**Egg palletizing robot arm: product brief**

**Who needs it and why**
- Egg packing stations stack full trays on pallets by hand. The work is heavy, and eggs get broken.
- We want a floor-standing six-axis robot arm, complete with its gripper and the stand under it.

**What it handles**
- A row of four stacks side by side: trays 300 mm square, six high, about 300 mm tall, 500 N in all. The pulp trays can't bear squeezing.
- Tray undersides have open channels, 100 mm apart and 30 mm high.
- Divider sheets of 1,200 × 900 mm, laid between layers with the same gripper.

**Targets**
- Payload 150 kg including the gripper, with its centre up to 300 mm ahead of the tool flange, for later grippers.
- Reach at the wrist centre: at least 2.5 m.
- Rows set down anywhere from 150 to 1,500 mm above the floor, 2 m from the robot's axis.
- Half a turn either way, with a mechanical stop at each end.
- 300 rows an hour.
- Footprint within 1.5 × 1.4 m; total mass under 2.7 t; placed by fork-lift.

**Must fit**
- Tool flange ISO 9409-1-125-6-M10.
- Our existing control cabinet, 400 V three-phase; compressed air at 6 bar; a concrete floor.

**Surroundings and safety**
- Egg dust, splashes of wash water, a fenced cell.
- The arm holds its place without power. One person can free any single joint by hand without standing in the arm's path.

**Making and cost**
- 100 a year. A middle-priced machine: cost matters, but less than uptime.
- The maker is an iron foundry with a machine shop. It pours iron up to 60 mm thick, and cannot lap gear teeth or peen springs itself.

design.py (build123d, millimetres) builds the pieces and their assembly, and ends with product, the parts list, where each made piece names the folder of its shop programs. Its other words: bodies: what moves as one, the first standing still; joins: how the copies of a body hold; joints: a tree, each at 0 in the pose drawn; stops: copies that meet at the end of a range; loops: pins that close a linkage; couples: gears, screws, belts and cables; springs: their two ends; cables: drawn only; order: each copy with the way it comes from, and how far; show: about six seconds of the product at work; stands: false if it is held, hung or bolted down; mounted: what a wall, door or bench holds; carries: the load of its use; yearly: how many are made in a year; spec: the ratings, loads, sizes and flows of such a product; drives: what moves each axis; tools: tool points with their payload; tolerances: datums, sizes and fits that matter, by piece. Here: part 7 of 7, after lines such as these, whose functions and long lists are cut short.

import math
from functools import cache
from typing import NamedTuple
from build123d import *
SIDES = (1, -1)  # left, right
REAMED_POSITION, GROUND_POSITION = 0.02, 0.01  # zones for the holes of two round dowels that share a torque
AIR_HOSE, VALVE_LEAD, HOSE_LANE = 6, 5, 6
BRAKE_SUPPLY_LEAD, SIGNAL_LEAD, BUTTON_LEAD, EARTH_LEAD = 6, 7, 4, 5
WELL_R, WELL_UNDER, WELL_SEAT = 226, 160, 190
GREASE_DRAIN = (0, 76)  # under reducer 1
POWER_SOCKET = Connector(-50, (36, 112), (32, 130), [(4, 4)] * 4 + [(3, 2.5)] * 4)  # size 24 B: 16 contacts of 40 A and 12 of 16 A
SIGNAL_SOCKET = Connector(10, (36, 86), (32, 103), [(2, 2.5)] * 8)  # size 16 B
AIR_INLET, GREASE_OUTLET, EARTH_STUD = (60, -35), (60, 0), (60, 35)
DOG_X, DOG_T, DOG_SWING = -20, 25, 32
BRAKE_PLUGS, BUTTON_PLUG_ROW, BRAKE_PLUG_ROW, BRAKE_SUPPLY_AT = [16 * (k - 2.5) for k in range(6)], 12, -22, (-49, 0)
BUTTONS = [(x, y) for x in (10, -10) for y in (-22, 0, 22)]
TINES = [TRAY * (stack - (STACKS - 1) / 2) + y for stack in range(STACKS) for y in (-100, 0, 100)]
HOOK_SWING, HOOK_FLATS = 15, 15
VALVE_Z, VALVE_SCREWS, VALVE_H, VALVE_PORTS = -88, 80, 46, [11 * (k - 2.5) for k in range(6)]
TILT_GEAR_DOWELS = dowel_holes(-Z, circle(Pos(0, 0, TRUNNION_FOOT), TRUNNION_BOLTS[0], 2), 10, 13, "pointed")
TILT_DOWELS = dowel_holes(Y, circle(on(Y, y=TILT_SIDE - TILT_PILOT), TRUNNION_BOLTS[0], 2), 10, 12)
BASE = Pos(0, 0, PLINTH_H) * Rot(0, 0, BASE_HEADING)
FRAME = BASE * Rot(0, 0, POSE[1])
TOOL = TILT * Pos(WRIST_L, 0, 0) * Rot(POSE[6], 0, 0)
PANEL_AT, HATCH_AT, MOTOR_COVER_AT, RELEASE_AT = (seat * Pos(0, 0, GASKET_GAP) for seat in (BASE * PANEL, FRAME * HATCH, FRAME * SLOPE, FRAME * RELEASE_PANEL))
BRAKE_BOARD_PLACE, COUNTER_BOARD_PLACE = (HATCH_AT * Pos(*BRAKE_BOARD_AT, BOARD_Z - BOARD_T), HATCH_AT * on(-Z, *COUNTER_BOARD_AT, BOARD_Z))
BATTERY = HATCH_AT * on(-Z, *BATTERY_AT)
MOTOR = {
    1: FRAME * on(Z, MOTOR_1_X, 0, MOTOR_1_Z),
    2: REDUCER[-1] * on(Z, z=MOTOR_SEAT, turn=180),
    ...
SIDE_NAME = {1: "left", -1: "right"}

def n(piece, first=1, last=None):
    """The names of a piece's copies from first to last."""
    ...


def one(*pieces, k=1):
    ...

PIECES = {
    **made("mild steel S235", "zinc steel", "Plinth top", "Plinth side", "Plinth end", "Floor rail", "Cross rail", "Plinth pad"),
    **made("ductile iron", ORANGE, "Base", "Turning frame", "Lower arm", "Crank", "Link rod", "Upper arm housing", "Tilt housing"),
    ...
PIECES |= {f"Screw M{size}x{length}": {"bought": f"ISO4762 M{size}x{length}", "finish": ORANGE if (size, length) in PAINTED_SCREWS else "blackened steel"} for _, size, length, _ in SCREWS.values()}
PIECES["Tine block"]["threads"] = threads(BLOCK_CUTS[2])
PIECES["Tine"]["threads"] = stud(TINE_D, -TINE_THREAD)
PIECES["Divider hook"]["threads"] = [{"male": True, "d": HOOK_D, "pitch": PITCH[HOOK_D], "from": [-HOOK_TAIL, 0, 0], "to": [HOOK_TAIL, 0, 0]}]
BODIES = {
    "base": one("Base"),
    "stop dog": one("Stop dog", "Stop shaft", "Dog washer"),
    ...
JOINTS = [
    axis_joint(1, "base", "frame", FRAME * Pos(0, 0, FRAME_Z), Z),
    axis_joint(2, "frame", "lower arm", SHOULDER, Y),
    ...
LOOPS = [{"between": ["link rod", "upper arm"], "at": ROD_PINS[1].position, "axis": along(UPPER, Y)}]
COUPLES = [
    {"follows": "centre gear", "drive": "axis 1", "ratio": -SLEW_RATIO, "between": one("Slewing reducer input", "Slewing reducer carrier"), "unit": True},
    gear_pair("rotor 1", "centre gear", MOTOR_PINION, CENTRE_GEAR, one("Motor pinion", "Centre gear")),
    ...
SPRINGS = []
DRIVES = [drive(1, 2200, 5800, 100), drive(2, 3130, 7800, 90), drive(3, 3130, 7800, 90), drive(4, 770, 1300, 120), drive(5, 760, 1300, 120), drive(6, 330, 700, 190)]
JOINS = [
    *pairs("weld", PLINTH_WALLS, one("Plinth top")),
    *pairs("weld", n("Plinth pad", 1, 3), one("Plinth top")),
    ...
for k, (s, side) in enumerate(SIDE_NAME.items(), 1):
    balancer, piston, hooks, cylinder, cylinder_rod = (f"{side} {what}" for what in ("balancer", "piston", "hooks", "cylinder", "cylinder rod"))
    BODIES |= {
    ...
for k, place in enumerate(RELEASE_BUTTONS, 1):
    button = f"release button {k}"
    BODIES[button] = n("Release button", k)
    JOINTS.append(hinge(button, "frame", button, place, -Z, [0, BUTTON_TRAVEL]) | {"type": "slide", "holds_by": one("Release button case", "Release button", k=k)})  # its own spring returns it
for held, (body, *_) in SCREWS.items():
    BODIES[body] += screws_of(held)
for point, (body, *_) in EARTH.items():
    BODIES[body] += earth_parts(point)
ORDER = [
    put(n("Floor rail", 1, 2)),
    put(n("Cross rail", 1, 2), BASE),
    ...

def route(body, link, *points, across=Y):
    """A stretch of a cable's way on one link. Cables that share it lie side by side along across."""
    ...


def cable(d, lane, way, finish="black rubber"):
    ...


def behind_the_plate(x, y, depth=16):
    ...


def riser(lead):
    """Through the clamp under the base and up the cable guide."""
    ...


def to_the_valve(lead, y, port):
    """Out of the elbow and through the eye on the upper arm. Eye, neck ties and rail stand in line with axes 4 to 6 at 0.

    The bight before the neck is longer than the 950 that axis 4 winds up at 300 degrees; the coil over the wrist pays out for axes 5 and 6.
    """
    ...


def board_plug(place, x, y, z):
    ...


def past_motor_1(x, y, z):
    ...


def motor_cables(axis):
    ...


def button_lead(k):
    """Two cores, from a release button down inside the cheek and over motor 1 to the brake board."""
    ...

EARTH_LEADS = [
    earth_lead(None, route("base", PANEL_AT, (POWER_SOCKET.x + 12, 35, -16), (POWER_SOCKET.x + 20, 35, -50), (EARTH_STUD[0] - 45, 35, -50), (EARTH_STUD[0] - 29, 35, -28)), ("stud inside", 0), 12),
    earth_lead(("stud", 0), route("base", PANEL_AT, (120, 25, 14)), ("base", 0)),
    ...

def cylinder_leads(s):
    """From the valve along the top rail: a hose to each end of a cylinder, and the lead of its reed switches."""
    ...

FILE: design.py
CABLES = [
    *(lead for axis in MOTOR for lead in motor_cables(axis)),
    cable(BRAKE_SUPPLY_LEAD, 0, behind_the_plate(POWER_SOCKET.x + 12, 0) + riser("brakes") + route("frame", FRAME, (0, -90, 470), (150, -105, 545)) + board_plug(BRAKE_BOARD_PLACE, *BRAKE_SUPPLY_AT, -7)[::-1]),
    cable(SIGNAL_LEAD, 0, behind_the_plate(SIGNAL_SOCKET.x, 0) + riser("signal") + route("frame", FRAME, (0, 90, 450), (110, 100, 510), (200, 90, 570)) + board_plug(COUNTER_BOARD_PLACE, 0, 44, 14)[::-1]),
    cable(3, 0, board_plug(BATTERY, -30, 0, 36) + board_plug(COUNTER_BOARD_PLACE, -39, 16, 10)[::-1]),
    cable(8, 0, route("base", PANEL_AT, (*GREASE_OUTLET, -14), (*GREASE_OUTLET, -70)) + route("base", BASE * Pos(*GREASE_DRAIN), (-210, 130, 80), (-50, 25, 70), (0, 0, 110), (0, 0, WELL_UNDER - 18)), "black plastic"),  # reducer 1's grease drain
    *EARTH_LEADS,
    *(button_lead(k) for k in range(len(BUTTONS))),
    cable(AIR_HOSE, 0, behind_the_plate(*AIR_INLET, 14) + riser("air") + past_motor_1(20, -10, 598) + to_the_valve("air", -HOSE_LANE, VALVE_PORTS[3]), "black plastic"),
    cable(VALVE_LEAD, 0, behind_the_plate(SIGNAL_SOCKET.x, -30) + riser("valve") + past_motor_1(20, 0, 598) + to_the_valve("valve", HOSE_LANE, VALVE_PORTS[2])),
    *(lead for s in SIDES for lead in cylinder_leads(s)),
]


def move(seconds, *angles, hooks=0):
    return {"move": {f"axis {k}": angle for k, angle in enumerate(angles, 1)} | {f"{side} hooks": hooks for side in SIDE_NAME.values()}, "seconds": seconds}


SHOW = [
    move(0.8, 0, 15, 18, -11, -3, 21),  # down to the conveyor, the fork level
    move(0.7, 0, 0, 0, 0, 0, 0),  # lifts a row of stacks
    move(2.2, 185, -15, -4, 3, 0, -5),  # swings it over the pallet
    move(1, 185, 12, 34, -38, 6, 49),  # sets it down
    move(1.2, 150, -10, 8, 93, -22, 120, hooks=HOOK_SWING),  # tines up, hooks open over a divider
    move(0.4, 150, -10, 8, 93, -22, 120),  # takes it
]


def held_close(holes, size, position):
    return {"features": [{"at": spot - holes.way * holes.depth / 2, "size": size, "position": position} for spot in holes.spots]}


product = {
    "name": "Egg palletizing robot",
    "yearly": 100,
    "pieces": PIECES,
    "bodies": BODIES,
    "joins": JOINS,
    "joints": JOINTS,
    "loops": LOOPS,
    "stops": [{"joint": "stop dog", "at": s * DOG_SWING, "between": one("Stop shaft", "Stop plate")} for s in SIDES],
    "couples": COUPLES,
    "springs": SPRINGS,
    "drives": DRIVES,
    "tools": [{"on": "Tool flange-1", "at": TOOL.position, "payload_kg": 150}],
    # The cabinet is left out; its stop button drops the motor contactors and the brake rail. Rails:
    #   400 V three-phase, 8 kVA, from the cabinet's six servo drives to the power socket. One cable a motor: 4 x 2.5 mm2 for axes 1 to 3
    #     (13 A, 35 A peak), 4 x 1.5 for axes 4 and 5 (5 A, 14 A peak), 4 x 1 for axis 6 (3.5 A, 9 A peak).
    #     Motors 1 to 5 take 15 of the socket's 40 A contacts, motor 6 and the brake rails 6 of those for 16 A. The wrist's six leads part at its couplers.
    #   Earth, 6 mm2, from the power socket to the connector plate's stud; from there to base and plinth, and to frame, lower arm and upper arm: 0.02 ohm to the last.
    #   24 V 5 A for the brakes, from the brake contactor by the power socket to the brake board. That feeds each brake (0.75 A) by a 2 x 0.5 lead,
    #     through a diode, or from the standing 24 V through the brake's own release button; either way through its own 1 A fuse.
    #     In a power cut a 24 V 7 Ah battery beside the cabinet, left out as well, feeds the release buttons.
    #   24 V 1 A and the serial link, by the signal socket to the measurement board, which reads each resolver and thermistor by an 8 x 0.14 lead;
    #     the 7.2 V battery keeps its counts. The gripper's valve and reed switches go straight to that socket.
    #   Air at 6 bar, from the inlet by a 6 mm hose to the valve, and by four 4 mm hoses to the cylinders. Without current the hooks stay shut.
    # The robot has no guards of its own; it works inside the cell's fence.
    "cables": CABLES,
    "tolerances": {
        "Tilt housing": held_close(TILT_DOWELS, "H7", REAMED_POSITION),
        "Tilt gear": held_close(TILT_GEAR_DOWELS, "H8", GROUND_POSITION),
        "together": [["Base", "Stop plate"]],  # with the stop screwed down, its two pin holes are reamed through both, so that the pins share the blow
    },
    "order": ORDER,
    "show": SHOW,
    "stands": False,
    "mounted": n("Floor rail", 1, 2) + n("Cross rail", 1, 2) + n("Floor anchor", 1, 10),
    "carries": [{"on": n("Tine", 1, len(TINES)), "newtons": 500}],  # four stacks of six trays
    "spec": {"grams": 2_410_000, "volts": 400},
}
